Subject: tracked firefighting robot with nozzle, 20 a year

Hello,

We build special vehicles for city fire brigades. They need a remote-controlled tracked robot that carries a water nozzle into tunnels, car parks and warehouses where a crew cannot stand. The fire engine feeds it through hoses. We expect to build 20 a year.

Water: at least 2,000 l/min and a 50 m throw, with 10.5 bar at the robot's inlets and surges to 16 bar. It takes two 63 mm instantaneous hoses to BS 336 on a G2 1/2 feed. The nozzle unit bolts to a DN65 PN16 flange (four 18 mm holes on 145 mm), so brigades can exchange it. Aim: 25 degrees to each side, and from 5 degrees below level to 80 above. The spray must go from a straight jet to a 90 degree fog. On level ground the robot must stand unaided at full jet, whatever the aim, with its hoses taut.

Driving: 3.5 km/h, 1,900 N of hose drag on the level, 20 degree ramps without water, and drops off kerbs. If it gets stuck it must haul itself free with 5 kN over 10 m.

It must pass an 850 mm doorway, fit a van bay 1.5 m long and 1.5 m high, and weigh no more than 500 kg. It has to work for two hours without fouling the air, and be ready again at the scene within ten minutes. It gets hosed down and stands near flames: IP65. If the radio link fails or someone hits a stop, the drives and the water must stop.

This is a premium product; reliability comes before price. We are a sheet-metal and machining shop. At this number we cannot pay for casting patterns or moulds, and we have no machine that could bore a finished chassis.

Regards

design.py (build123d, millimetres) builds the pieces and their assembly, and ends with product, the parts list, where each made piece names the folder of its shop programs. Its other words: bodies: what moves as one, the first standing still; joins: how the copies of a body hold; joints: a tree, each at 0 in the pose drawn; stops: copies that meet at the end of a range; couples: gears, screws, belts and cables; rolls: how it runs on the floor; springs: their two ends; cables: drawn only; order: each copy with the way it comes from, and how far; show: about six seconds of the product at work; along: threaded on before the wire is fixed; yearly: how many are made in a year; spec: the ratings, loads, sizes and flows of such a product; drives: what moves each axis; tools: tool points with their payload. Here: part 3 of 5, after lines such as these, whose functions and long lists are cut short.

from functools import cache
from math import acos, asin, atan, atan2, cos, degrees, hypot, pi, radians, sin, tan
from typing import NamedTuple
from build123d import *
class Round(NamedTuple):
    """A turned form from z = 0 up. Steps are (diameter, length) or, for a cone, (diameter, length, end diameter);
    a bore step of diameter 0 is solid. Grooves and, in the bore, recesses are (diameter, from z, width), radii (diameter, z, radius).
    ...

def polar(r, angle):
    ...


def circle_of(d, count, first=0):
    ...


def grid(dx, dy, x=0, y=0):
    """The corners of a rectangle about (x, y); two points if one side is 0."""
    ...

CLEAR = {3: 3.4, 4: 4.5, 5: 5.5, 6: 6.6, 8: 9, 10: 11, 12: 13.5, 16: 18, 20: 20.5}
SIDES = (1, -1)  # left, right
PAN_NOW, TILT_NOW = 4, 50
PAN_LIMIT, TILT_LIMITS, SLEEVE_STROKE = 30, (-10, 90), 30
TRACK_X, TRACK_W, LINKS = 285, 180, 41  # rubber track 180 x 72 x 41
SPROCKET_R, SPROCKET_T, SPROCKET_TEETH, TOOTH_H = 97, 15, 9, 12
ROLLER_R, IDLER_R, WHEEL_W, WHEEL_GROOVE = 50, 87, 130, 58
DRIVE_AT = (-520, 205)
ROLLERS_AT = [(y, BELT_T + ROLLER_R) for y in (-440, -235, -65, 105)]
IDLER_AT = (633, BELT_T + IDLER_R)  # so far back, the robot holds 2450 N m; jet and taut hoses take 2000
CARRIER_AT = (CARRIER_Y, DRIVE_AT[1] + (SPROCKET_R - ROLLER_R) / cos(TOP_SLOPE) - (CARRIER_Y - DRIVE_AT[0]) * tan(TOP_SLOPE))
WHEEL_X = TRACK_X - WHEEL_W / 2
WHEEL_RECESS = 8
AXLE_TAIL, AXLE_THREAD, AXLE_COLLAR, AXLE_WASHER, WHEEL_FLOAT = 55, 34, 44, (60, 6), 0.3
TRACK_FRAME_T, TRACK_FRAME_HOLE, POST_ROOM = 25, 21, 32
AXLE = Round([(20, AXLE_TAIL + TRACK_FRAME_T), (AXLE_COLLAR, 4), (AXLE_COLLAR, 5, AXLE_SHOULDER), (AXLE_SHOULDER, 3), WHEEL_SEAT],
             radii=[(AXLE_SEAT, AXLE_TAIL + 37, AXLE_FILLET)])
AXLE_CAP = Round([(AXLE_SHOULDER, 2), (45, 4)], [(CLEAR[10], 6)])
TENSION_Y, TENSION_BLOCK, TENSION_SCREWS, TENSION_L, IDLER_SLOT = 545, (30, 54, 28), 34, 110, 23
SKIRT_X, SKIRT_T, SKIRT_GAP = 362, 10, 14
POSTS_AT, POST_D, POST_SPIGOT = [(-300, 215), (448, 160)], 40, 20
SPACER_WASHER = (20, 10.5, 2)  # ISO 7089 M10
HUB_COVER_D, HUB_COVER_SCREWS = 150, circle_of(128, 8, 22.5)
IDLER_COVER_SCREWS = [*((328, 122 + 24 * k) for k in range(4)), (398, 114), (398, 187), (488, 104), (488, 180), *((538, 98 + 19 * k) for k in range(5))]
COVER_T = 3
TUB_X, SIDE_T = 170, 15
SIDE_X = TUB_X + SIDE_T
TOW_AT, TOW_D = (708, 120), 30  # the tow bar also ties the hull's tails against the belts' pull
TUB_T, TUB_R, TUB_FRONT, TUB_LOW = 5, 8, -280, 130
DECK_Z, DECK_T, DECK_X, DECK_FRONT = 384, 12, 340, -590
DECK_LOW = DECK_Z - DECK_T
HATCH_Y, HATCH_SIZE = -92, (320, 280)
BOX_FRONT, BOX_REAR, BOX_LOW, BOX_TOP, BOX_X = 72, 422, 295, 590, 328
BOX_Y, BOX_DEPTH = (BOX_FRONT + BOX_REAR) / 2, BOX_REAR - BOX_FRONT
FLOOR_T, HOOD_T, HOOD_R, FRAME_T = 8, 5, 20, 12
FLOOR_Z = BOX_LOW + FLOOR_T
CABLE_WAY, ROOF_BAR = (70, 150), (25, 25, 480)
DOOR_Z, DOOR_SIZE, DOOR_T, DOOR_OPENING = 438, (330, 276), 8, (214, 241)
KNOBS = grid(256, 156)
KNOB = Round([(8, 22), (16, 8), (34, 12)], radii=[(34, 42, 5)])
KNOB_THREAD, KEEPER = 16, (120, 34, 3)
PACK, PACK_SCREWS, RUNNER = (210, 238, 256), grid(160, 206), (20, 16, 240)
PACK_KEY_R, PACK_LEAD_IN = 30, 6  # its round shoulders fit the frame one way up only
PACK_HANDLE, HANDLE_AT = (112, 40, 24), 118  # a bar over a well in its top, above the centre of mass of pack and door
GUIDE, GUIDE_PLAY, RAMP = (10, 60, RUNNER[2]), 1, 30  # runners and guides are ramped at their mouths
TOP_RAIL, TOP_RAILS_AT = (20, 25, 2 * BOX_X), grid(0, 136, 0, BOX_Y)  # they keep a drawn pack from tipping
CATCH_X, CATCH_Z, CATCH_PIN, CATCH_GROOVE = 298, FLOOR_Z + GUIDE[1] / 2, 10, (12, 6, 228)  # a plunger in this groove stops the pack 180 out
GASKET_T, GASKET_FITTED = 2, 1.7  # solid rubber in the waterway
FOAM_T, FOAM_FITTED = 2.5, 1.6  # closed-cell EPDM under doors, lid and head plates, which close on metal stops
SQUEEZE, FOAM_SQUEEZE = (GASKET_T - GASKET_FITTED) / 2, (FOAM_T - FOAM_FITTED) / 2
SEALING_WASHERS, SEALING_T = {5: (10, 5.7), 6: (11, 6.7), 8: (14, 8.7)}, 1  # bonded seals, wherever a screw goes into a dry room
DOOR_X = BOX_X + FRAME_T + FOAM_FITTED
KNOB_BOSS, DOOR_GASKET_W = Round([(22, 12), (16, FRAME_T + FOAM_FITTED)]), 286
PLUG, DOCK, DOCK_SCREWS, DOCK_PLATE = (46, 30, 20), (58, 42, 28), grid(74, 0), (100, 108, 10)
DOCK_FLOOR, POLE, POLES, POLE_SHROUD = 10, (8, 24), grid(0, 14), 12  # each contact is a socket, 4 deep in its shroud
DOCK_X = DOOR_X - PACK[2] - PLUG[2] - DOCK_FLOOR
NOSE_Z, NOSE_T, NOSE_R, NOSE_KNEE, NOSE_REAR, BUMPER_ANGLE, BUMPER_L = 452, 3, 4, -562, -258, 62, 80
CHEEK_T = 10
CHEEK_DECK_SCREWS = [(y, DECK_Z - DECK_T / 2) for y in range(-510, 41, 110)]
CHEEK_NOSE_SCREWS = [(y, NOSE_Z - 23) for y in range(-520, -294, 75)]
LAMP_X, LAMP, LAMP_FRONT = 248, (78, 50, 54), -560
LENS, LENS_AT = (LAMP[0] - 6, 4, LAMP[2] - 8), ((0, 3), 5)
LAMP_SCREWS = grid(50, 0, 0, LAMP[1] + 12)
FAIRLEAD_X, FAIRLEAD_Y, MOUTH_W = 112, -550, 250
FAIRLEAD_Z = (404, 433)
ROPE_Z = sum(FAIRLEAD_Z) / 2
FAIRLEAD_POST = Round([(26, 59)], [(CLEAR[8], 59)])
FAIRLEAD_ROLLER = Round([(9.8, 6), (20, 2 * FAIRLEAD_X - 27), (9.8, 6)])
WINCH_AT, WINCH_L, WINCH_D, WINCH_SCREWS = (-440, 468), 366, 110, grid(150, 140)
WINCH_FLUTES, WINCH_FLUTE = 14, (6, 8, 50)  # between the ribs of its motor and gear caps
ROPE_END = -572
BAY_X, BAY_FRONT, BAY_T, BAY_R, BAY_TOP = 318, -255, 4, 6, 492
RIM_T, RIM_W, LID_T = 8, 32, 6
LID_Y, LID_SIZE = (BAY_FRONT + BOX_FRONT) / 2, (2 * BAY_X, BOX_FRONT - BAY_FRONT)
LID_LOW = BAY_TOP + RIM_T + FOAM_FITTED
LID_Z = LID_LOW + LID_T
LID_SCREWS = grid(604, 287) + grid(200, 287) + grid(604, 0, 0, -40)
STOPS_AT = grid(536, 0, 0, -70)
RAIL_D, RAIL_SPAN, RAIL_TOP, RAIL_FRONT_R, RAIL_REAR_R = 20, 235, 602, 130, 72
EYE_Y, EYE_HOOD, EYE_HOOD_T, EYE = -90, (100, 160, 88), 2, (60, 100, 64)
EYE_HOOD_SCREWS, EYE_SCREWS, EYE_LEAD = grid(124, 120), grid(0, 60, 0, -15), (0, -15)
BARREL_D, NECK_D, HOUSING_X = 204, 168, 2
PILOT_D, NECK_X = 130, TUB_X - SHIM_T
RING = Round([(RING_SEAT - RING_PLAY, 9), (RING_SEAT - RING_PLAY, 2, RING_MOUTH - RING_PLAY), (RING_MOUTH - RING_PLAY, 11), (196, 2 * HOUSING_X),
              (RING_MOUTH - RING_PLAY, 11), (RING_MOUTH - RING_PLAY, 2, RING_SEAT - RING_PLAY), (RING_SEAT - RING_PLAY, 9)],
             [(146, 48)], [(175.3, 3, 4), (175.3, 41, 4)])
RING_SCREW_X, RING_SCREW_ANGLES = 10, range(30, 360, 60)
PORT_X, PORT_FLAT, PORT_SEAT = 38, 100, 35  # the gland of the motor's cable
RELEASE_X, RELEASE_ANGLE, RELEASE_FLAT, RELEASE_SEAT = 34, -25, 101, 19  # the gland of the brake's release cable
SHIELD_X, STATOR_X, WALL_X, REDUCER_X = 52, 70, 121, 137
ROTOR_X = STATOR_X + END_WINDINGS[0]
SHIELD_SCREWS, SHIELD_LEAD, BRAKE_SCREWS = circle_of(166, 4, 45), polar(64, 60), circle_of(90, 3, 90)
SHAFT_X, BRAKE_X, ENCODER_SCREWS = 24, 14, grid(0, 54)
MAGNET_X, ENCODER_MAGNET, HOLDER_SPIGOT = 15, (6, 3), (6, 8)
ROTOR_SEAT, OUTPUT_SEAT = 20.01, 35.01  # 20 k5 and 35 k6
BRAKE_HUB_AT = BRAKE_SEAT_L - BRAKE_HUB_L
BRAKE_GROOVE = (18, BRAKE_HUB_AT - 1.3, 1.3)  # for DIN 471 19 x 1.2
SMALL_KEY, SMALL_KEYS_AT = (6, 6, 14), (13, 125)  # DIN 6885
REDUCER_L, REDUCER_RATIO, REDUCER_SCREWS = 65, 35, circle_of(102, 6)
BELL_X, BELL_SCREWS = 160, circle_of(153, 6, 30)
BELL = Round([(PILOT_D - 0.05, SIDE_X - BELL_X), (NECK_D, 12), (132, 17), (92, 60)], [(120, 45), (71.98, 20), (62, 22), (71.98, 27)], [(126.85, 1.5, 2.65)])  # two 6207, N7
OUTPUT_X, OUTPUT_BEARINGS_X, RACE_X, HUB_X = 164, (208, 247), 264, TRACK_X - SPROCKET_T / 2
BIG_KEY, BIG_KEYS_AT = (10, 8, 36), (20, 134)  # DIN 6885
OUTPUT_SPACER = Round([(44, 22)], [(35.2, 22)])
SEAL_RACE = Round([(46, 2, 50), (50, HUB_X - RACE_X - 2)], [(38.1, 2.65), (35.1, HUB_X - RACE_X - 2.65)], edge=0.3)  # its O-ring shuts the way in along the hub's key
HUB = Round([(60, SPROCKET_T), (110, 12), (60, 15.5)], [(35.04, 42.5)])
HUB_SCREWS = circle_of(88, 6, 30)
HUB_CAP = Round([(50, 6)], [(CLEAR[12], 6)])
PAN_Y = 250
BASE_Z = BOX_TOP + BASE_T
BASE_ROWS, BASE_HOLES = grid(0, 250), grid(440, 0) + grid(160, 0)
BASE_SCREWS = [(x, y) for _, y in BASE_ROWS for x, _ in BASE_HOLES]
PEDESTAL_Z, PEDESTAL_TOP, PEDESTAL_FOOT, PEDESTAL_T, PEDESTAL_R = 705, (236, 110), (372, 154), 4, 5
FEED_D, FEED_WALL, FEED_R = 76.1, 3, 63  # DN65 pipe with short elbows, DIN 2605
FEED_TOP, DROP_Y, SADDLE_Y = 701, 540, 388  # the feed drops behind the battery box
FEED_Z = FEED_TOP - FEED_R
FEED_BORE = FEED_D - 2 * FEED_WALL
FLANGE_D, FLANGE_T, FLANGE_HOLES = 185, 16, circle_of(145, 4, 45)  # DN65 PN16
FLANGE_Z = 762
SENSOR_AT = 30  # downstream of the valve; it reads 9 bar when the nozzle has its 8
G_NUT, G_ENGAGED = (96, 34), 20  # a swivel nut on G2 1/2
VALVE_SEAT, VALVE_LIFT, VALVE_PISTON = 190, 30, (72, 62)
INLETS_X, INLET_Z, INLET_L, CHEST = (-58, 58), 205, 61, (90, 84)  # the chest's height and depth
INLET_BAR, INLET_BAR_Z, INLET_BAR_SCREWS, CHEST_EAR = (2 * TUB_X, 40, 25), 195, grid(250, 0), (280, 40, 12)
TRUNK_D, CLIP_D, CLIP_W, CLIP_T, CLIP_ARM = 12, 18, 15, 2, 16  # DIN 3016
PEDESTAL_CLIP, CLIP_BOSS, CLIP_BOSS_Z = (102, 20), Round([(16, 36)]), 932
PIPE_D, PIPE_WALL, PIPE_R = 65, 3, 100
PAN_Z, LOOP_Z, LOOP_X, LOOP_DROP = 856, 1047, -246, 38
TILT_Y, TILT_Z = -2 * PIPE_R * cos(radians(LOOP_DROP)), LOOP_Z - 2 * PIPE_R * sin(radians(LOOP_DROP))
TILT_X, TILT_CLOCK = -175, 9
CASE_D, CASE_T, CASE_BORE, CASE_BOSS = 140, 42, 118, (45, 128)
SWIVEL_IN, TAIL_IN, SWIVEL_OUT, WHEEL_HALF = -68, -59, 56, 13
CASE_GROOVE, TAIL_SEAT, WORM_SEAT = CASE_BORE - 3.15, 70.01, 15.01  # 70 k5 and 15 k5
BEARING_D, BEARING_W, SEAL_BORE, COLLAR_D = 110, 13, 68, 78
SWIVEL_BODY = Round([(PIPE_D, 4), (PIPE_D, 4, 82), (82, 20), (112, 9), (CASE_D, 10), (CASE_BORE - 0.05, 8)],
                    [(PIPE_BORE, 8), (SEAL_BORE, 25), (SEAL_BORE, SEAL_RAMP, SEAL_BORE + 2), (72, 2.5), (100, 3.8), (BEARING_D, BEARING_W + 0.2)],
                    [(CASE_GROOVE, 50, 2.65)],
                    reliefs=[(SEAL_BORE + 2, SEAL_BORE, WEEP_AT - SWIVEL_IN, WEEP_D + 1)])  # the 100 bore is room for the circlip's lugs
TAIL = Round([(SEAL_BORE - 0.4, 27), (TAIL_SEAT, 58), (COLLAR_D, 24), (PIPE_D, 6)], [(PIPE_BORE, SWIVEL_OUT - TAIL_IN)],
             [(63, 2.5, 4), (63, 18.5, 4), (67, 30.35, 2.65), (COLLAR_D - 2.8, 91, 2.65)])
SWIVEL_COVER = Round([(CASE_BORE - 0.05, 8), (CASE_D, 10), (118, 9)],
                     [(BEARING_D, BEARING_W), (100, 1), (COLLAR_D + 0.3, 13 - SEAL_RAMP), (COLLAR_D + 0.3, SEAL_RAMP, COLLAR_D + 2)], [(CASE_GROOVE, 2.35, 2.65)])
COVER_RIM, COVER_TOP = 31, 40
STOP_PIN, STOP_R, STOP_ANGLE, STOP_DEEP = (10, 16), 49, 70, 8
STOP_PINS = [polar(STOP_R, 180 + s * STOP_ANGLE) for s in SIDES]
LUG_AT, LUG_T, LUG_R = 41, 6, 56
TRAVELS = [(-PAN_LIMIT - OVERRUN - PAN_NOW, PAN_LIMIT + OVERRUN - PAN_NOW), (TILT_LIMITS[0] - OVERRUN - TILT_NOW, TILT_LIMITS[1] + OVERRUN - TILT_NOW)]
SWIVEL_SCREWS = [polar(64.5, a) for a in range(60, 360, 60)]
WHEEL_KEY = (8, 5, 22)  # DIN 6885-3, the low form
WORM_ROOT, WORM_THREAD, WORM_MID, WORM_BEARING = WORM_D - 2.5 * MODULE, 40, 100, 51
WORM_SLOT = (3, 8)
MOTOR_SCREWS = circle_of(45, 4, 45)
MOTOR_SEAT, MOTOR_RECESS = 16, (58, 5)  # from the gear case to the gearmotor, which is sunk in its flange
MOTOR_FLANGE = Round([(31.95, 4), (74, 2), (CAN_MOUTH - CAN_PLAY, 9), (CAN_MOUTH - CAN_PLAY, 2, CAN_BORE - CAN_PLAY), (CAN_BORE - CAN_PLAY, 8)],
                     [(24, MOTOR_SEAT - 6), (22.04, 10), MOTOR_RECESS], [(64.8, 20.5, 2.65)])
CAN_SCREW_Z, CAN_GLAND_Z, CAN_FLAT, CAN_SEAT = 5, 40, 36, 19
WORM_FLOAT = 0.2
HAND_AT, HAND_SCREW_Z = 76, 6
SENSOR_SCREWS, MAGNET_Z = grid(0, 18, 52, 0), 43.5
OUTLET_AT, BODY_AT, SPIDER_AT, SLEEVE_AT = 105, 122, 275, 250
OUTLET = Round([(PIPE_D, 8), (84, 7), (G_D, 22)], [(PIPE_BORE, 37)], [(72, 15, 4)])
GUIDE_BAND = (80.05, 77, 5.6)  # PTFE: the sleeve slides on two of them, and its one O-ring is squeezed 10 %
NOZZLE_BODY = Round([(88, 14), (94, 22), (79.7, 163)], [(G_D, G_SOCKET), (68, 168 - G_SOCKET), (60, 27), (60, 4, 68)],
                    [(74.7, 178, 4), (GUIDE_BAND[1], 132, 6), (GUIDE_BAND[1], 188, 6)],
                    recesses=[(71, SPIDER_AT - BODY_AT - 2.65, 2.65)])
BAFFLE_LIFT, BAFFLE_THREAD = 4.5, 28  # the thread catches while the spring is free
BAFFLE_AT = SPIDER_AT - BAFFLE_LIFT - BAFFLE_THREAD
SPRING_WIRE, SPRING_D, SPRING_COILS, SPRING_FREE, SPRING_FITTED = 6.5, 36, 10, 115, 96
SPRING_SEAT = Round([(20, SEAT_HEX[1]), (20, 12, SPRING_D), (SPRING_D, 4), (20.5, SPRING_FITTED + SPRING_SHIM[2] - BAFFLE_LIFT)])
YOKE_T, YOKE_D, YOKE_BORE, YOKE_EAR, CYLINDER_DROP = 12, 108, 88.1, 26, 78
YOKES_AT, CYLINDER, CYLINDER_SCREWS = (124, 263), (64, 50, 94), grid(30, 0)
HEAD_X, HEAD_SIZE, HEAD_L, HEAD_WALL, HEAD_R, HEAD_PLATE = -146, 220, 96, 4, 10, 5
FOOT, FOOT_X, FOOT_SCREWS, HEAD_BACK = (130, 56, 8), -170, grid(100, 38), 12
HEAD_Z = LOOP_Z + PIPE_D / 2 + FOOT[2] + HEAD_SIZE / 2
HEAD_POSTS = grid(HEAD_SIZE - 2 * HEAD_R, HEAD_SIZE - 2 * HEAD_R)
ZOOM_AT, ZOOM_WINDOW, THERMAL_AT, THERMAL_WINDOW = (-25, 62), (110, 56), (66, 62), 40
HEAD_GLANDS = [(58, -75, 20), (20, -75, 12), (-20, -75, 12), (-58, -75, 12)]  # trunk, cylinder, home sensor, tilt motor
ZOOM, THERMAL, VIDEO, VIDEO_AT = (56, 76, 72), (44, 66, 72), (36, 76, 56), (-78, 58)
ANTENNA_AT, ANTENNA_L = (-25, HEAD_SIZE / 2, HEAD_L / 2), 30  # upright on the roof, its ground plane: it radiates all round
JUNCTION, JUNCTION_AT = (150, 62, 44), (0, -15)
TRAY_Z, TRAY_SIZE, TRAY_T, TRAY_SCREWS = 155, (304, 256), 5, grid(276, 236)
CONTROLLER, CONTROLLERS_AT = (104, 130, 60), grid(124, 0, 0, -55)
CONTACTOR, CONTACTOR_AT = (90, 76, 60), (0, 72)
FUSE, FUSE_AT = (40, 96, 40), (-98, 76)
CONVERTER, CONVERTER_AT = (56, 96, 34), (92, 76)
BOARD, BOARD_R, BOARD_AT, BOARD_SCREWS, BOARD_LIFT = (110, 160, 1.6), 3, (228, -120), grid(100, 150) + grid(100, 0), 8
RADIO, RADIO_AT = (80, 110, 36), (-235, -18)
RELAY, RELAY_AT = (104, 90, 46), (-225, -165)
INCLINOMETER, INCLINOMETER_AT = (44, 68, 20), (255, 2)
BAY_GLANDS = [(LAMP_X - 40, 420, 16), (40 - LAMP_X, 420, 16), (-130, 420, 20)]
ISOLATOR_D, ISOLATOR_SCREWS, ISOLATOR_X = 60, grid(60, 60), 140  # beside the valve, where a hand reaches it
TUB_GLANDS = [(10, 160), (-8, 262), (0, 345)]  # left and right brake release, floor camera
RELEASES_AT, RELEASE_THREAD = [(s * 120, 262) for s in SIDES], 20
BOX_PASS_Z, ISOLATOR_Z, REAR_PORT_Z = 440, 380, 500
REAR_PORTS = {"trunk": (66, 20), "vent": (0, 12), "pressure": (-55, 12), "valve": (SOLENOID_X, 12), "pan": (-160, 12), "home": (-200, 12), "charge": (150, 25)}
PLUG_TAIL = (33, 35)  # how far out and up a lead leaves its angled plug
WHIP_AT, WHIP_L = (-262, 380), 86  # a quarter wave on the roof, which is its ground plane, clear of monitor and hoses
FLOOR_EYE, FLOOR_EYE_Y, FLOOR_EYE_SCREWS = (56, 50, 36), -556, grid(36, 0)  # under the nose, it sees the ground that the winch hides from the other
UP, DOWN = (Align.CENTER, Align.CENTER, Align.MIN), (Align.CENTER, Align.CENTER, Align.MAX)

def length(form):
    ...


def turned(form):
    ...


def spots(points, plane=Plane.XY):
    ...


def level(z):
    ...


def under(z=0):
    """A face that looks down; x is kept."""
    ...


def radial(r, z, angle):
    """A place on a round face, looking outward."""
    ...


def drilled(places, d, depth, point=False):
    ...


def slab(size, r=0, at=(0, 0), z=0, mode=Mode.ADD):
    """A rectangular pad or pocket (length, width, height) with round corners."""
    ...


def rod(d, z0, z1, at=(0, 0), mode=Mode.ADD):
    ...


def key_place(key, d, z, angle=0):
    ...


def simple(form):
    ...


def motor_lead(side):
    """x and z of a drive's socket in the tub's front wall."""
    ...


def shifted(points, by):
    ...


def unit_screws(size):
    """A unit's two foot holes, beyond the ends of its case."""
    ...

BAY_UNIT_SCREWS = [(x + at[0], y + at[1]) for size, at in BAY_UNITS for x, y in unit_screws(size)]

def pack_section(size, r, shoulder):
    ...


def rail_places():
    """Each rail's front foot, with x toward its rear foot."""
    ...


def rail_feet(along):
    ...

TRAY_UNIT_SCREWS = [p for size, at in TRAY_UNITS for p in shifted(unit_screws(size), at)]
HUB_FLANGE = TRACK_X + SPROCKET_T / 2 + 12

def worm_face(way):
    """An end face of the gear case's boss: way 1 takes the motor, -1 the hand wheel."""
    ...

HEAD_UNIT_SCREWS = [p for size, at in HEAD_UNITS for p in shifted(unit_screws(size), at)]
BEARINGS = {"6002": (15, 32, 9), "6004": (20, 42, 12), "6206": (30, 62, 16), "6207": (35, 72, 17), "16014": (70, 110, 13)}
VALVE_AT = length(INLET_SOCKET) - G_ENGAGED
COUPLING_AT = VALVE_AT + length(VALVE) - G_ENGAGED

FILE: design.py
def cable_clip():
    """Its screw stands at the origin; the cable runs along y."""
    with BuildPart() as piece:
        slab((CLIP_ARM + 7, CLIP_W, CLIP_T), at=(CLIP_ARM / 2 - 3.5, 0))
        with Locations(Pos(CLIP_ARM, 0, CLIP_D / 2) * Rot(90, 0, 0)):
            Cylinder(CLIP_D / 2, CLIP_W)
            Cylinder(TRUNK_D / 2, CLIP_W, mode=Mode.SUBTRACT)
        drilled([level(CLIP_T).location], CLEAR[5], CLIP_T)
    return piece.part


def feed_elbow():
    with BuildPart() as piece:
        with BuildSketch():
            Circle(FEED_D / 2)
            Circle(FEED_BORE / 2, mode=Mode.SUBTRACT)
        revolve(axis=Axis((0, FEED_R, 0), (1, 0, 0)), revolution_arc=90)
    return piece.part


def plug_in(thread, steps):
    """A part that screws into a wall at z = 0."""
    with BuildPart() as piece:
        turned(Round(steps, edge=0.8))
        rod(thread[0], -thread[1], 0)
    return piece.part


def stop_head():
    with BuildPart() as piece:
        turned(Round([(30, 8), (20, 10), (40, 14)], radii=[(40, 32, 9)]))
        rod(22, -18, 0)
    return piece.part


def whip_antenna():
    return plug_in((12, 8), [(18, 16), (12, 24), (5, WHIP_L - 40)])


def wall_socket(size):
    """With its angled plug, whose tail points along +y."""
    out, high = PLUG_TAIL
    with BuildPart() as piece:
        add(plug_in((size, 12), [(size + 6, 4), (size + 1, 4), (size + 5, 12), (size + 3, out - 10)]))
        with Locations(Plane((0, 0, out), z_dir=(0, 1, 0))):
            Cylinder(0.4 * size + 1, high, align=UP)
    return piece.part


def floor_camera():
    """It hangs under z = 0; its lens looks ahead and 30 degrees down."""
    with BuildPart() as piece:
        slab(FLOOR_EYE, 4, z=-FLOOR_EYE[2])
        with Locations(Plane((0, 8 - FLOOR_EYE[1] / 2, 2 - FLOOR_EYE[2] / 2), z_dir=(0, *polar(-1, 30)))):
            Cylinder(11, 18, align=UP)
        drilled(spots(FLOOR_EYE_SCREWS), 5, 10)
    return piece.part


def isolator_body():
    with BuildPart() as piece:
        rod(ISOLATOR_D, -55, 0)
        slab((76, 76, 6), 8)
        rod(16.2, -14, 6, mode=Mode.SUBTRACT)
        drilled(spots(ISOLATOR_SCREWS, level(6)), CLEAR[5], 6)
    return piece.part


def isolator_knob():
    with BuildPart() as piece:
        rod(16, -13.8, 6.2)
        rod(46, 6.2, 16)
        slab((12, 60, 16), 4, z=16)
    return piece.part


def unit(size, terminals=(), mains=0, lens=0):
    """A cased unit on a foot plate with two holes; its keyed sockets stand on top, those of the main cables first."""
    wide, long, high = size
    with BuildPart() as piece:
        slab((wide, long, 3), 4)
        slab((wide, long - 24, high), 4)
        drilled(spots(unit_screws(size), level(3)), CLEAR[4], 3)
        for k, at in enumerate(terminals):
            rod(24 if k < mains else 16, high, high + 8, at)
        if lens:
            rod(lens, high, high + 20)
    return piece.part

def battery():
    """z points out through its door, y up."""
    (wide, high, long), (span, well, bar) = PACK, PACK_HANDLE
    poles = shifted(POLES, (0, ISOLATOR_Z - DOOR_Z))
    with BuildPart() as piece:
        extrude(pack_section((wide, high), 8, PACK_KEY_R), -long)
        chamfer(piece.edges().group_by(Axis.Z)[0], PACK_LEAD_IN)
        slab(PLUG, 4, (0, ISOLATOR_Z - DOOR_Z), -long - PLUG[2])
        for at in poles:
            rod(POLE_SHROUD + 0.6, -long - PLUG[2], -long, at, Mode.SUBTRACT)
            rod(5, -long - PLUG[2] + 2, -long, at)
        for s in SIDES:
            slab((2 * CATCH_GROOVE[1], CATCH_GROOVE[0], CATCH_GROOVE[2]), at=(s * wide / 2, CATCH_Z - DOOR_Z), z=-CATCH_GROOVE[2], mode=Mode.SUBTRACT)
        slab((span, 2 * well, 4 * bar), at=(0, high / 2), z=-HANDLE_AT - 2 * bar, mode=Mode.SUBTRACT)
        slab((span, 8, bar), at=(0, high / 2 - 4), z=-HANDLE_AT - bar / 2)
        drilled(spots(PACK_SCREWS), 6, 13)
    return piece.part


def pack_catch():
    reach = BOX_REAR - BOX_Y - PACK[0] / 2 + CATCH_GROOVE[1] - 1
    with BuildPart() as piece:
        turned(Round([(22, 10), (12, 12), (31, 14)], radii=[(31, 36, 6)]))
        rod(16, -24, 0)
        rod(CATCH_PIN, -reach, -24)
    return piece.part


def battery_dock():
    with BuildPart() as piece:
        slab((86, DOCK[1], 5), 4)
        slab(DOCK, 6)
        slab((PLUG[0] + 0.4, PLUG[1] + 0.4, PLUG[2]), 4, z=DOCK_FLOOR, mode=Mode.SUBTRACT)
        for at in POLES:
            rod(POLE_SHROUD, DOCK_FLOOR, DOCK[2], at)
        drilled(spots(POLES, level(DOCK[2])), POLE[0], DOCK[2])
        drilled(spots(DOCK_SCREWS, level(5)), CLEAR[5], 5)
    return piece.part


def dock_contact():
    with BuildPart() as piece:
        rod(POLE[0], 0, POLE[1])
        rod(5, DOCK_FLOOR, POLE[1], mode=Mode.SUBTRACT)
    return piece.part


def lamp():
    wide, long, high = LAMP
    with BuildPart() as piece:
        slab(LAMP, 0, (0, long / 2))
        slab((wide - 10, 1, high - 12), 0, (0, 0.5), 7, Mode.SUBTRACT)  # a bezel keeps the lens
        slab(LENS, 0, *LENS_AT, Mode.SUBTRACT)
        slab((wide - 8, 24, 4), 4, (0, long + 8))
        drilled(spots(LAMP_SCREWS, level(4)), CLEAR[5], 4)
    return piece.part


def lamp_lens():
    with BuildPart() as piece:
        slab(LENS, 0, *LENS_AT)
    return piece.part


def eye_camera():
    with BuildPart() as piece:
        slab(EYE, 5, (0, -15))
        with Locations(Plane((0, -15 - EYE[1] / 2, EYE[2] / 2 + 6), z_dir=(0, -1, 0))):
            Cylinder(21, 10, align=UP)
            with Locations(*((*at, 0) for at in grid(42, 42))):
                Cylinder(3.5, 2, align=UP)  # the screws of its bezel
        drilled(spots(EYE_SCREWS, Plane.XY.rotated((0, 180, 0))), 5, 11)
        rod(16, 0, 3, EYE_LEAD, Mode.SUBTRACT)
    return piece.part


def winch_body():
    """z along its axis, y up, x to the rear."""
    half, low = WINCH_L / 2, DECK_Z - WINCH_AT[1]
    form = Round([(92, 72), (WINCH_D, 99), (WINCH_D + 4, 24), (WINCH_D, 99), (92, 72)], [], [(88, 66, 6), (88, 294, 6), (WINCH_D - 2, 179, 8)], edge=2)
    with BuildPart() as piece:
        add(Pos(0, 0, -half) * simple(form))
        with Locations(*(up(s * (half - 8 - WINCH_FLUTE[2] / 2)) for s in SIDES)), PolarLocations(form.outside[0][0] / 2, WINCH_FLUTES):
            Box(*WINCH_FLUTE, mode=Mode.SUBTRACT)
        slab((164, 8, 180), 0, (0, low + 4), -90)
        for z in (-105, 87):
            slab((80, -low, 18), 0, (0, low / 2), z)
        slab((60, 30, 44), 0, (10, -50), -152)
        rod(100, -85, 85, mode=Mode.SUBTRACT)
        slab((60, 18, 160), 0, (-30, -47), -80, Mode.SUBTRACT)
        drilled([Plane((y, low + 8, x), z_dir=(0, 1, 0)).location for x, y in WINCH_SCREWS], CLEAR[10], 8)
        for s in SIDES:
            rod(40, *sorted((s * half, s * (half + 3))))
            for at in circle_of(70, 6):
                rod(10, *sorted((s * half, s * (half + 4))), at)
    return piece.part


def winch_drum():
    return simple(Round([(99, 5), (84, 159), (99, 5)]))


def gearmotor_case():
    with BuildPart() as piece:
        slab((42, 42, 5), 4)
        turned(Round([(36, 52), (35, 62), (32, 20)]))
        rod(22, -2, 0)
        rod(8.2, -2, 12, mode=Mode.SUBTRACT)
        drilled(spots(MOTOR_SCREWS, level(5)), CLEAR[4], 5)
    return piece.part


def gearmotor_shaft():
    with BuildPart() as piece:
        rod(8, -MOTOR_SEAT - 0.5, 11.8)
        slab((7.4, WORM_SLOT[0] - 0.04, 7.5), z=-MOTOR_SEAT - WORM_SLOT[1])
    return piece.part


def home_sensor():
    with BuildPart() as piece:
        slab((22, 26, 7), 2, (SENSOR_SCREWS[0][0], 0))
        drilled(spots(SENSOR_SCREWS, level(7)), CLEAR[3], 7)
    return piece.part


def cylinder_body():
    with BuildPart() as piece:
        slab(CYLINDER, 8)
        rod(16.2, 20, CYLINDER[2], mode=Mode.SUBTRACT)
        drilled(spots(CYLINDER_SCREWS, under()), 6, 12)
    return piece.part


ROD_L = YOKES_AT[1] - YOKES_AT[0] - YOKE_T - 20 - SLEEVE_STROKE


def cylinder_rod():
    with BuildPart() as piece:
        rod(16, 0, ROD_L)
        drilled([level(ROD_L).location], 6, 12)
    return piece.part


def pane():
    with BuildPart() as piece:
        slab((ZOOM_WINDOW[0] + 12, ZOOM_WINDOW[1] + 12, 4), 20)
    return piece.part


def disc(d, high):
    return simple(Round([(d, high)], edge=0))


# ---------------------------------------------------------------- where each copy stands
def up(z):
    return Pos(0, 0, z)


def down(z):
    return under(z).location


def facing(origin, z_dir):
    return Plane(origin, z_dir=z_dir).location


def axis_at(side, at):
    """A wheel's axis: z outward from the robot's middle, x to the rear."""
    return Plane((0, *at), (0, 1, 0), (side, 0, 0)).location


def on_sides(x, t):
    """A plate drawn in (y, z), with its inner face at x on each side."""
    return [Plane.YZ.offset(x).location, Plane.YZ.offset(-x - t).location]


def outward(x, points, way=1):
    return [facing((s * x, y, z), (s * way, 0, 0)) for s in SIDES for y, z in points]


def each(frames, *places):
    return [frame * place for frame in frames for place in places]


def ring_of(points, place):
    """Places at points, as far along z as place and looking the same way."""
    return [Pos(*p) * place for p in points]


SIDE_NAMES, AIM_NAMES = ("left", "right"), ("pan", "tilt")
DRIVES = [axis_at(s, DRIVE_AT) for s in SIDES]
ROLLER_AXES = [axis_at(s, at) for s in SIDES for at in ROLLERS_AT]
IDLER_AXES = [axis_at(s, IDLER_AT) for s in SIDES]
CARRIER_AXES = [axis_at(s, CARRIER_AT) for s in SIDES]
STUB_AXES = ROLLER_AXES + IDLER_AXES
WHEEL_AXES = ROLLER_AXES + CARRIER_AXES + IDLER_AXES
TENSIONERS = [axis_at(s, (TENSION_Y, IDLER_AT[1])) * up(SIDE_X) for s in SIDES]
TENSION_X = SIDE_X + TENSION_BLOCK[2] / 2
DOORS = [Plane((s * DOOR_X, BOX_Y, DOOR_Z), (0, s, 0), (s, 0, 0)).location for s in SIDES]
LID, EYE_AT, TRAY = Pos(0, LID_Y, 0), Pos(0, EYE_Y, LID_Z), Pos(0, HATCH_Y, TRAY_Z + TRAY_T)
LAMPS = [Pos(s * LAMP_X, LAMP_FRONT, DECK_Z) for s in SIDES]
WINCH = axis_at(1, WINCH_AT)
FEED = Plane((0, PAN_Y + FEED_R, FEED_Z), (1, 0, 0), (0, 1, 0)).location
DROP = Pos(0, DROP_Y) * down(FEED_Z - FEED_R)
INLET_BAR_FACE = Plane((0, DROP_Y - CHEST[1] / 2, INLET_BAR_Z), (1, 0, 0), (0, 1, 0)).location
REAR_WALL = Plane((0, BOX_REAR, 0), (-1, 0, 0), (0, 1, 0)).location
ISOLATOR_AT = REAR_WALL * Pos(-ISOLATOR_X, ISOLATOR_Z)
PAN = Pos(0, PAN_Y, 0) * Rot(0, 0, PAN_NOW)
PAN_SWIVEL = Pos(0, PAN_Y, PAN_Z) * Rot(0, 0, 90)
PAN_BOSS = PAN * radial(PIPE_D / 2, CLIP_BOSS_Z, 180)
CLIPS = [Pos(0, PAN_Y, PEDESTAL_Z) * Pos(*PEDESTAL_CLIP) * Rot(0, 0, 180), PAN_BOSS * up(length(CLIP_BOSS))]
TILT_SWIVEL = PAN * Pos(TILT_X, TILT_Y, TILT_Z) * Rot(TILT_CLOCK, 0, 0) * Plane((0, 0, 0), (0, 0, 1), (1, 0, 0)).location
SWIVELS = [PAN_SWIVEL, TILT_SWIVEL]
MOTOR_FACES, HAND_FACES = each(SWIVELS, worm_face(1).location), each(SWIVELS, worm_face(-1).location)
HANDS = each(HAND_FACES, up(HAND_AT - CASE_BOSS[1] / 2))
NOZZLE = PAN * Pos(0, TILT_Y, TILT_Z) * Rot(90 - TILT_NOW, 0, 0)
CYLINDER_AXIS = NOZZLE * Pos(0, -CYLINDER_DROP)
HEAD = PAN * Pos(HEAD_X, HEAD_L / 2, HEAD_Z) * Rot(90, 0, 0)
HEAD_IN, HEAD_FACE = -FOAM_FITTED, HEAD_L + FOAM_FITTED
HEAD_OUT = HEAD_IN - HEAD_BACK
MONITOR_Z, FLANGE_LOW = FLANGE_Z + GASKET_FITTED, FLANGE_Z - FLANGE_T
WHEEL_BEARINGS = each(WHEEL_AXES, up(WHEEL_X + WHEEL_RECESS), up(WHEEL_X + WHEEL_W - WHEEL_RECESS - BEARINGS["6206"][2]))
ROTOR_BEARINGS = each(DRIVES, up(SHIELD_X + 4), up(WALL_X))
OUTPUT_BEARINGS = each(DRIVES, *map(up, OUTPUT_BEARINGS_X))
SWIVEL_BEARINGS = each(SWIVELS, down(-WHEEL_HALF), up(WHEEL_HALF))
WORM_BEARINGS = [face * up(WORM_BEARING - CASE_BOSS[1] / 2) for pair in zip(MOTOR_FACES, HAND_FACES) for face in pair]
AXLE_START = SIDE_X + AXLE_WASHER[1] - AXLE_TAIL
AXLE_END = AXLE_START + length(AXLE)
DOCKS = each(DOORS, Pos(0, ISOLATOR_Z - DOOR_Z, DOCK_X - DOOR_X))
CAN_PORTS = each(MOTOR_FACES, up(2) * radial(CAN_FLAT, CAN_GLAND_Z, 270))


def groove_rings(form, place, *which):
    return [place * up(form.grooves[k][1] + form.grooves[k][2] / 2) for k in which]


def sealed(name, places):
    """Screws, each on its sealing washer."""
    return {f"{name} washer": places, f"{name} screw": each(places, up(SEALING_T))}


def head_glands(size):
    return [HEAD * Pos(x, y) * down(HEAD_OUT) for x, y, m in HEAD_GLANDS if m == size]


def rear_port(name):
    return REAR_WALL * Pos(-REAR_PORTS[name][0], REAR_PORT_Z)


def bay_glands(size):
    return [facing((x, BAY_FRONT, z), (0, -1, 0)) for x, z, m in BAY_GLANDS if m == size]


PLACES = {
    "Tub": [Pos(0, TUB_FRONT, TUB_LOW)],
    "Hull side": on_sides(TUB_X, SIDE_T),
    "Tow bar": [axis_at(1, TOW_AT) * up(-TUB_X)],
    "Inlet bar": [INLET_BAR_FACE * up(-INLET_BAR[2])],
    "Tray boss": ring_of(shifted(TRAY_SCREWS, (0, HATCH_Y)), up(TUB_LOW + TUB_T)),
    "Box floor": [Pos(0, BOX_Y, BOX_LOW)],
    "Battery runner": [Pos(s * (BOX_X - RUNNER[2] / 2), y, FLOOR_Z) * Rot(0, 0, 90 - 90 * s) for s in SIDES for _, y in grid(0, 160, 0, BOX_Y)],
    "Battery guide": [Plane((s * (BOX_X - GUIDE[2] / 2), BOX_Y + side * (PACK[0] / 2 + GUIDE_PLAY), CATCH_Z), (s, 0, 0), (0, side, 0)).location for s in SIDES for side in SIDES],
    "Box hood": [Pos(0, BOX_Y, BOX_TOP - HOOD_T)],
    "Roof bar": ring_of(shifted(BASE_ROWS, (0, PAN_Y)), up(BOX_TOP - HOOD_T - ROOF_BAR[1])),
    "Battery rail": ring_of(TOP_RAILS_AT, up(BOX_TOP - HOOD_T - TOP_RAIL[1])),
    "Dock plate": each(DOCKS, up(-DOCK_PLATE[2])),
    "Box frame": each(DOORS, up(-FOAM_FITTED - FRAME_T)),
    "Knob boss": each(DOORS, *ring_of(KNOBS, up(-length(KNOB_BOSS)))),
    "Deck": [up(DECK_LOW)],
    "Coaming": [Pos(0, BAY_FRONT, DECK_Z) * Rot(-90, 0, 0)],
    "Hatch rim": [LID * up(BAY_TOP)],

    "Motor housing": each(DRIVES, up(HOUSING_X)),
    "Centre ring": [DRIVES[0] * up(-length(RING) / 2)],
    "Ring seal": groove_rings(RING, DRIVES[0] * up(-length(RING) / 2), 1, 0),
    "Ring screw": each(DRIVES, *(radial(BARREL_D / 2, RING_SCREW_X, a) for a in RING_SCREW_ANGLES)),
    "Stator": each(DRIVES, up(STATOR_X)),
    "Rotor": each(DRIVES, up(ROTOR_X)),
    "Rotor shaft": each(DRIVES, up(SHAFT_X)),
    "Rotor key": each(DRIVES, *(key_place(SMALL_KEY, 19, SHAFT_X + z) for z in SMALL_KEYS_AT)),
    "Rotor bearing inner": ROTOR_BEARINGS,
    "Rotor bearing outer": ROTOR_BEARINGS,
    "End shield": each(DRIVES, up(SHIELD_X)),
    "Shield screw": each(DRIVES, *ring_of(SHIELD_SCREWS, down(SHIELD_X))),
    "Brake": each(DRIVES, up(BRAKE_X)),
    "Brake hub": each(DRIVES, up(SHAFT_X + BRAKE_HUB_AT)),
    "Brake ring": each(DRIVES, up(SHAFT_X + BRAKE_GROOVE[1])),
    "Brake screw": each(DRIVES, *ring_of(BRAKE_SCREWS, down(BRAKE_X))),
    "Magnet holder": each(DRIVES, up(MAGNET_X)),
    "Encoder magnet": each(DRIVES, up(MAGNET_X)),
    "Encoder": each(DRIVES, down(BRAKE_X)),
    "Encoder screw": each(DRIVES, *ring_of(ENCODER_SCREWS, down(BRAKE_X - 3))),
    "Motor socket": [Plane((x, TUB_FRONT, z), (1, 0, 0), (0, -1, 0)).location for x, z in map(motor_lead, SIDES)],
    "Socket nut": [facing((x, TUB_FRONT + TUB_T, z), (0, 1, 0)) for x, z in map(motor_lead, SIDES)],
    "Release gland": each(DRIVES, radial(RELEASE_FLAT, RELEASE_X, RELEASE_ANGLE)),
    "Release handle": [Plane((x, BOX_REAR, z), (-1, 0, 0), (0, 1, 0)).location for x, z in RELEASES_AT],
    "Barrel shim": each(DRIVES, up(NECK_X)),
    "Reducer case": each(DRIVES, up(REDUCER_X)),
    "Reducer sun": each(DRIVES, up(REDUCER_X + 2)),
    "Reducer carrier": each(DRIVES, up(REDUCER_X + 22.5)),
    "Reducer screw": each(DRIVES, *ring_of(REDUCER_SCREWS, up(REDUCER_X + REDUCER_L - 19))),
    "Bell": each(DRIVES, up(BELL_X)),
    "Bell seal": each(DRIVES, *groove_rings(BELL, up(BELL_X), 0)),
    "Bell screw": each(DRIVES, *ring_of(BELL_SCREWS, up(SIDE_X + 12))),
    "Output shaft": each(DRIVES, up(OUTPUT_X)),
    "Output key": each(DRIVES, *(key_place(BIG_KEY, OUTPUT_SEAT, OUTPUT_X + z) for z in BIG_KEYS_AT)),
    "Output bearing inner": OUTPUT_BEARINGS,
    "Output bearing outer": OUTPUT_BEARINGS,
    "Output spacer": each(DRIVES, up(OUTPUT_BEARINGS_X[1] - length(OUTPUT_SPACER))),
    "Shaft seal": each(DRIVES, up(RACE_X + 2)),
    "Seal race": each(DRIVES, up(RACE_X)),
    "Race seal": each(DRIVES, up(RACE_X + SEAL_RACE.bore[0][1] / 2)),
    "Hub": each(DRIVES, up(HUB_X)),
    "Sprocket": each(DRIVES, up(TRACK_X - SPROCKET_T / 2)),
    "Sprocket screw": each(DRIVES, *ring_of(HUB_SCREWS, up(HUB_FLANGE))),
    "Hub cap": each(DRIVES, up(HUB_X + length(HUB))),
    "Hub screw": each(DRIVES, up(HUB_X + length(HUB) + length(HUB_CAP))),

    "Track frame": on_sides(SIDE_X, TRACK_FRAME_T),
    "Axle": each(ROLLER_AXES, up(AXLE_START)),
    "Idler axle": each(IDLER_AXES, up(AXLE_START)),
    "Axle washer": each(ROLLER_AXES, up(SIDE_X + TRACK_FRAME_T)) + each(IDLER_AXES, up(SIDE_X)) + each(STUB_AXES, down(TUB_X)),
    "Axle nut": each(STUB_AXES, down(TUB_X - AXLE_WASHER[1])),
    "Roller": each(ROLLER_AXES + CARRIER_AXES, up(WHEEL_X)),
    "Idler": each(IDLER_AXES, up(WHEEL_X)),
    "Wheel bearing inner": WHEEL_BEARINGS,
    "Wheel bearing outer": WHEEL_BEARINGS,
    "Axle cap": each(ROLLER_AXES, up(AXLE_END)),
    "Axle screw": each(ROLLER_AXES, up(AXLE_END + length(AXLE_CAP))),
    "Axle spacer": each(CARRIER_AXES + IDLER_AXES, up(AXLE_END)),
    "Spacer washer": each(CARRIER_AXES + IDLER_AXES, up(SKIRT_X + SKIRT_T)),
    "Spacer screw": each(CARRIER_AXES + IDLER_AXES, up(SKIRT_X + SKIRT_T + SPACER_WASHER[2])),
    "Tension block": TENSIONERS,
    "Block screw": each(TENSIONERS, *ring_of(grid(0, TENSION_SCREWS), up(TENSION_BLOCK[2]))),
    "Tension screw": [facing((s * TENSION_X, IDLER_AT[0] - AXLE_COLLAR / 2 - TENSION_L, IDLER_AT[1]), (0, -1, 0)) for s in SIDES],
    "Tension nut": [facing((s * TENSION_X, TENSION_Y - TENSION_BLOCK[0] / 2, IDLER_AT[1]), (0, -1, 0)) for s in SIDES],
    "Belt": [Plane.YZ.offset(s * TRACK_X).location for s in SIDES],
    "Skirt post": outward(TUB_X, POSTS_AT),
    "Carrier post": each(CARRIER_AXES, up(TUB_X)),
    "Skirt": on_sides(SKIRT_X, SKIRT_T),
    "Skirt screw": outward(SKIRT_X + SKIRT_T, POSTS_AT),
    "Hub cover": each(DRIVES, up(SKIRT_X + SKIRT_T)),
    "Idler cover": on_sides(SKIRT_X + SKIRT_T, COVER_T),
    "Cover screw": outward(SKIRT_X + SKIRT_T + COVER_T, shifted(HUB_COVER_SCREWS, DRIVE_AT) + IDLER_COVER_SCREWS),

    "Tray": [TRAY * up(-TRAY_T)],
    "Tray screw": each([TRAY], *spots(TRAY_SCREWS)),
    "Motor controller": each([TRAY], *spots(CONTROLLERS_AT)),
    "Contactor": [TRAY * Pos(*CONTACTOR_AT)],
    "Main fuse": [TRAY * Pos(*FUSE_AT)],
    "Converter": [TRAY * Pos(*CONVERTER_AT)],
    "Tray unit screw": each([TRAY], *ring_of(TRAY_UNIT_SCREWS, up(3))),
    "Control board": [Pos(*BOARD_AT, DECK_Z + BOARD_LIFT)],
    "Board spacer": ring_of(shifted(BOARD_SCREWS, BOARD_AT), up(DECK_Z)),
    "Board screw": ring_of(shifted(BOARD_SCREWS, BOARD_AT), up(DECK_Z + BOARD_LIFT + BOARD[2])),
    "Radio": [Pos(*RADIO_AT, DECK_Z)],
    "Safety relay": [Pos(*RELAY_AT, DECK_Z)],
    "Inclinometer": [Pos(*INCLINOMETER_AT, DECK_Z)],
    "Bay unit screw": ring_of(BAY_UNIT_SCREWS, up(DECK_Z + 3)),
    "Power gland": each(DRIVES, radial(PORT_FLAT, PORT_X, 0)),
    "Tub gland": [facing((x, TUB_FRONT, z), (0, -1, 0)) for x, z in TUB_GLANDS],
    "Lamp gland": bay_glands(16),
    "Trunk gland": bay_glands(20) + head_glands(20),
    "Lead gland": [rear_port("pressure")] + head_glands(12) + CAN_PORTS + [EYE_AT * Pos(*EYE_LEAD) * down(-LID_T), rear_port("valve")],
    "Box grommet": [facing((0, BOX_FRONT, BOX_PASS_Z), (0, -1, 0))],
    "Isolator": [ISOLATOR_AT],
    **sealed("Isolator", each([ISOLATOR_AT], *ring_of(ISOLATOR_SCREWS, up(6)))),
    "Isolator knob": [ISOLATOR_AT],
    "Vent": [rear_port("vent")],
    "Whip antenna": [Pos(*WHIP_AT, BOX_TOP)],
    "Trunk socket": [rear_port("trunk")],
    "Lead socket": [rear_port("pan"), rear_port("home")],
    "Charge socket": [rear_port("charge")],

    "Winch": [WINCH],
    "Winch drum": [WINCH * up(-84.5)],
    "Rope eye": [facing((0, ROPE_END, ROPE_Z), (0, 1, 0)) * Rot(0, 0, 90)],
    "Winch screw": ring_of(shifted(WINCH_SCREWS, (0, WINCH_AT[0])), up(DECK_Z + 8)),
    "Lamp": LAMPS,
    "Lamp lens": LAMPS,
    "Lamp screw": each(LAMPS, *ring_of(LAMP_SCREWS, up(4))),
    "Fairlead post": [Pos(s * FAIRLEAD_X, FAIRLEAD_Y, DECK_Z) * Rot(0, 0, 90 + 90 * s) for s in SIDES],
    "Fairlead roller": [axis_at(1, (FAIRLEAD_Y, FAIRLEAD_Z[0])) * up(-length(FAIRLEAD_ROLLER) / 2)],
    "Upper roller": [axis_at(1, (FAIRLEAD_Y, FAIRLEAD_Z[1])) * up(-length(FAIRLEAD_ROLLER) / 2)],
    "Fairlead screw": ring_of(grid(2 * FAIRLEAD_X, 0, 0, FAIRLEAD_Y), up(DECK_Z + length(FAIRLEAD_POST))),
    "Nose cover": [up(NOSE_Z - NOSE_T)],
    "Clinch nut": outward(DECK_X - NOSE_T, CHEEK_NOSE_SCREWS, -1),
    "Cheek": on_sides(DECK_X, CHEEK_T),
    "Cheek screw": outward(DECK_X + CHEEK_T, CHEEK_DECK_SCREWS + CHEEK_NOSE_SCREWS),
    "Hatch gasket": [LID * up(BAY_TOP + RIM_T - FOAM_SQUEEZE)],
    "Lid stop": each([LID], *ring_of(LID_SCREWS, up(BAY_TOP + RIM_T))),
    "Hatch lid": [LID * up(LID_LOW)],
    **sealed("Lid", each([LID], *ring_of(LID_SCREWS, up(LID_Z)))),
    "Rail": rail_places(),
    "Rail collar": rail_places(),
    "Rail washer": ring_of(rail_feet(RAIL_SPAN), down(LID_LOW)),
    "Rail screw": ring_of(rail_feet(RAIL_SPAN), down(LID_LOW - SEALING_T)) + ring_of(rail_feet(0), down(NOSE_Z - NOSE_T)),
    "Stop button": ring_of(STOPS_AT, up(LID_Z)),
    "Stop contacts": ring_of(STOPS_AT, down(LID_LOW)),
    "Driving camera": [EYE_AT],
    **sealed("Camera", each([EYE_AT], *ring_of(EYE_SCREWS, down(-LID_T)))),
    "Eye hood": [EYE_AT * up(EYE_HOOD[2] - EYE_HOOD_T)],
    **sealed("Hood", each([EYE_AT], *ring_of(EYE_HOOD_SCREWS, down(-LID_T)))),
    "Hood nut": each([EYE_AT], *ring_of(EYE_HOOD_SCREWS, up(EYE_HOOD_T))),
    "Floor camera": [Pos(0, FLOOR_EYE_Y, DECK_LOW)],
    "Floor screw": ring_of(shifted(FLOOR_EYE_SCREWS, (0, FLOOR_EYE_Y)), up(DECK_Z)),

    "Battery dock": DOCKS,
    "Dock contact": each(DOCKS, *spots(POLES)),
    "Dock screw": each(DOCKS, *ring_of(DOCK_SCREWS, up(5))),
    "Battery": DOORS,
    "Door": DOORS,
    "Door gasket": each(DOORS, up(FOAM_SQUEEZE - FOAM_T)),
    **sealed("Pack", each(DOORS, *ring_of(PACK_SCREWS, up(DOOR_T)))),
    "Keeper": [door * Pos(x, y, DOOR_T) * Rot(0, 0, 90 - 90 * s) for s, door in zip(SIDES, DOORS) for x, y in KNOBS if x * s > 0],
    "Knob": [door * Pos(x, y, DOOR_T + KEEPER[2] * (x * s > 0) - KNOB.outside[0][1]) for s, door in zip(SIDES, DOORS) for x, y in KNOBS],
    "Pack catch": [REAR_WALL * Pos(-s * CATCH_X, CATCH_Z) for s in SIDES],

    "Base plate": [Pos(0, PAN_Y, BOX_TOP)],
    "Base screw": ring_of(shifted(BASE_SCREWS, (0, PAN_Y)), up(BASE_Z)),
    "Pedestal": [Pos(0, PAN_Y, PEDESTAL_Z - PEDESTAL_T)],
    "Saddle": [Pos(0, SADDLE_Y, BASE_Z) * Rot(90, 0, 0)],
    "Stand flange": [Pos(0, PAN_Y, FEED_TOP)],
    "Feed elbow": [Pos(0, PAN_Y, FEED_TOP), DROP],
    "Feed pipe": [FEED],
    "Inlet socket": [DROP * Rot(0, 0, 180)],
    "Valve body": [DROP * up(VALVE_AT)],
    "Valve piston": [DROP * up(VALVE_AT + VALVE_SEAT - VALVE_PISTON[1])],
    "Hose coupling": [DROP * up(COUPLING_AT)],
    "Coupling screw": each([INLET_BAR_FACE], *ring_of(INLET_BAR_SCREWS, up(CHEST_EAR[2]))),
    "Pressure sensor": [DROP * radial(43, SENSOR_AT, 180)],
    "Trunk clip": CLIPS,
    "Clip screw": each(CLIPS, up(CLIP_T)),
    "Flange gasket": [Pos(0, PAN_Y, FLANGE_Z - SQUEEZE)],
    "Flange stud": ring_of(shifted(FLANGE_HOLES, (0, PAN_Y)), up(FLANGE_Z + 36)),
    "Flange nut": [p for place in (down(FLANGE_LOW), up(MONITOR_Z + FLANGE_T)) for p in ring_of(shifted(FLANGE_HOLES, (0, PAN_Y)), place)],
    "Monitor flange": [Pos(0, PAN_Y, MONITOR_Z)],

    "Swivel body": each(SWIVELS, up(SWIVEL_IN)),
    "Gear case": SWIVELS,
    "Swivel cover": each(SWIVELS, up(WHEEL_HALF)),
    "Swivel screw": each(SWIVELS, *ring_of(SWIVEL_SCREWS, up(COVER_RIM))),
    "Swivel tail": each(SWIVELS, up(TAIL_IN)),

    "Water seal": each(SWIVELS, *groove_rings(TAIL, up(TAIL_IN), 0, 1)),
    "Case seal": each(SWIVELS, *groove_rings(SWIVEL_BODY, up(SWIVEL_IN), 0), *groove_rings(SWIVEL_COVER, up(WHEEL_HALF), 0)),
    "Dirt seal": each(SWIVELS, *groove_rings(TAIL, up(TAIL_IN), 3)),
    "Retaining ring": each(SWIVELS, down(-WHEEL_HALF - BEARING_W)),
    "Swivel bearing inner": SWIVEL_BEARINGS,
    "Swivel bearing outer": SWIVEL_BEARINGS,
    "Worm wheel": each(SWIVELS, up(-WHEEL_HALF)),
    "Wheel key": each(SWIVELS, key_place(WHEEL_KEY, TAIL_SEAT, 0)),
    "Home magnet": each(SWIVELS, radial(COLLAR_D / 2 - 2, MAGNET_Z, 0)),
    "Home sensor": each(SWIVELS, up(COVER_TOP)),
    "Sensor screw": each(SWIVELS, *ring_of(SENSOR_SCREWS, up(COVER_TOP + 7))),
    "Stop pin": each(SWIVELS, *ring_of(STOP_PINS, up(COVER_TOP - STOP_DEEP))),
    "Pan lug": [PAN_SWIVEL * Rot(0, 0, -sum(TRAVELS[0]) / 2) * up(LUG_AT)],
    "Tilt lug": [TILT_SWIVEL * Rot(0, 0, sum(TRAVELS[1]) / 2) * up(LUG_AT)],
    "Worm": each(MOTOR_FACES, up(-CASE_BOSS[1] / 2 - WORM_MID)),
    "Worm bearing inner": WORM_BEARINGS,
    "Worm bearing outer": WORM_BEARINGS,
    "Motor flange": each(MOTOR_FACES, up(-4)),
    "Gearmotor": each(MOTOR_FACES, up(MOTOR_SEAT)),
    "Gearmotor shaft": each(MOTOR_FACES, up(MOTOR_SEAT)),
    "Gearmotor screw": each(MOTOR_FACES, *ring_of(MOTOR_SCREWS, up(MOTOR_SEAT + 5))),
    "Can seal": each(MOTOR_FACES, *groove_rings(MOTOR_FLANGE, up(-4), 0)),
    "Motor can": each(MOTOR_FACES, up(2)),
    "Can screw": each(MOTOR_FACES, *(radial(37, 2 + CAN_SCREW_Z, a) for a in (90, 270))),
    "Worm cap": each(HAND_FACES, up(WORM_FLOAT - 4)),
    "Worm seal": each(HAND_FACES, up(-2)),
    "Worm cap screw": each(HAND_FACES, *ring_of(MOTOR_SCREWS, up(6))),
    "Hand wheel": HANDS[:1],
    "Hand knob": HANDS[1:],
    "Hand set screw": each(HANDS, radial(15, HAND_SCREW_Z, 0)),
    "Loop pipe": [PAN * up(PAN_Z + SWIVEL_OUT)],
    "Clip boss": [PAN_BOSS],

    "Nozzle elbow": [NOZZLE],
    "Outlet": [NOZZLE * up(OUTLET_AT)],
    "Hose washer": [NOZZLE * up(OUTLET_AT + length(OUTLET) - SQUEEZE), *(DROP * up(at + G_ENGAGED - SQUEEZE) for at in (VALVE_AT, COUPLING_AT))],
    "Nozzle body": [NOZZLE * up(BODY_AT)],
    "Sleeve seal": groove_rings(NOZZLE_BODY, NOZZLE * up(BODY_AT), 0),
    "Guide band": each(groove_rings(NOZZLE_BODY, NOZZLE * up(BODY_AT), 1, 2), up(-GUIDE_BAND[2] / 2)),
    "Sleeve": [NOZZLE * up(SLEEVE_AT)],
    "Spider": [NOZZLE * up(SPIDER_AT)],
    "Spider ring": [NOZZLE * down(SPIDER_AT)],
    "Baffle": [NOZZLE * up(BAFFLE_AT)],
    "Baffle spring": [NOZZLE * up(SPIDER_AT - SPRING_FITTED)],
    "Preload shim": [NOZZLE * down(SPIDER_AT - SPRING_FITTED)],
    "Spring seat": [NOZZLE * up(SPIDER_AT - BAFFLE_LIFT - length(SPRING_SEAT))],
    "Yoke": each([NOZZLE], *map(up, YOKES_AT)),
    "Yoke set screw": each([NOZZLE], *(radial(YOKE_D / 2, z + YOKE_T / 2, a) for z in YOKES_AT for a in (30, 150))),
    "Cylinder": [CYLINDER_AXIS * up(YOKES_AT[0] + YOKE_T)],
    "Cylinder rod": [CYLINDER_AXIS * up(YOKES_AT[1] - ROD_L)],
    "Cylinder screw": each([CYLINDER_AXIS], *ring_of(CYLINDER_SCREWS, down(YOKES_AT[0])), up(YOKES_AT[1] + YOKE_T)),

    "Head foot": [PAN * Pos(FOOT_X, 0, LOOP_Z + PIPE_D / 2)],
    "Head case": [HEAD],
    **sealed("Foot", each([PAN], *ring_of(shifted(FOOT_SCREWS, (FOOT_X, 0)), up(HEAD_Z - HEAD_SIZE / 2 + HEAD_WALL)))),
    "Head gasket": [HEAD * down(FOAM_SQUEEZE), HEAD * up(HEAD_L - FOAM_SQUEEZE)],
    "Head post": each([HEAD], *ring_of(HEAD_POSTS, up(HEAD_IN))),
    "Head back": [HEAD * up(HEAD_OUT)],
    "Head face": [HEAD * up(HEAD_FACE)],
    **sealed("Back", each([HEAD], *ring_of(HEAD_POSTS, down(HEAD_OUT)))),
    **sealed("Face", each([HEAD], *ring_of(HEAD_POSTS, up(HEAD_FACE + HEAD_PLATE)))),
    "Zoom camera": [HEAD * Pos(*ZOOM_AT, HEAD_IN)],
    "Thermal camera": [HEAD * Pos(*THERMAL_AT, HEAD_IN)],
    "Video unit": [HEAD * Pos(*VIDEO_AT, HEAD_IN)],
    "Terminal block": [HEAD * Pos(*JUNCTION_AT, HEAD_IN)],
    "Head unit screw": each([HEAD], *ring_of(HEAD_UNIT_SCREWS, up(HEAD_IN + 3))),
    "Zoom window": [HEAD * Pos(*ZOOM_AT, HEAD_FACE - 4)],
    "Thermal window": [HEAD * Pos(*THERMAL_AT, HEAD_FACE - 3)],
    "Stub antenna": [HEAD * facing(ANTENNA_AT, (0, 1, 0))],
}

# Sockets on top of the units
CONTROLLER_SOCKETS = [(-30, 20), (30, 30), (30, -10)]  # supply, CAN, torque enable and brake supply; the motor's terminals are in its outer side
CONTACTOR_SOCKETS = [(-12, 14), (-30, -14), (30, -14), (0, -14), (28, 14)]  # in, two drives, winch, coil
FUSE_SOCKETS = [(0, 23), (0, -2), (-9, -26), (9, -26)]  # in, out, and the fused taps of converter and charging socket
CONVERTER_SOCKETS = [(0, -22), (0, 22), (-16, 2)]  # 48 V in, 24 V to the board, 24 V for brakes and contactor
RADIO_SOCKETS = [(20, -25), (20, 25), (-20, -25)]  # board, antenna, watchdog and reset
RELAY_SOCKETS = {"right stop": (-12, 0), "left stop": (12, 0), "radio": (-36, 20), "left handle": (36, 20), "right handle": (12, 20), "charge": (-12, 20),
                 "supply": (-36, 0), "board": (-12, -20), "contactor": (36, 0), "left drive": (12, -20), "right drive": (36, -20)}
BOARD_PLUGS = {"supply": (-40, -58), "left drive": (-40, -36), "right drive": (-40, -20), "radio": (-40, 0), "relay": (-40, 23), "pressure": (-40, 58),
               "left lamp": (40, -58), "right lamp": (40, -42), "pan": (40, 28), "home": (40, -12), "trunk": (5, 62),
               "camera": (-40, 42), "floor camera": (40, 50), "packs": (40, -27), "inclinometer": (40, 8), "valve": (-24, 72)}
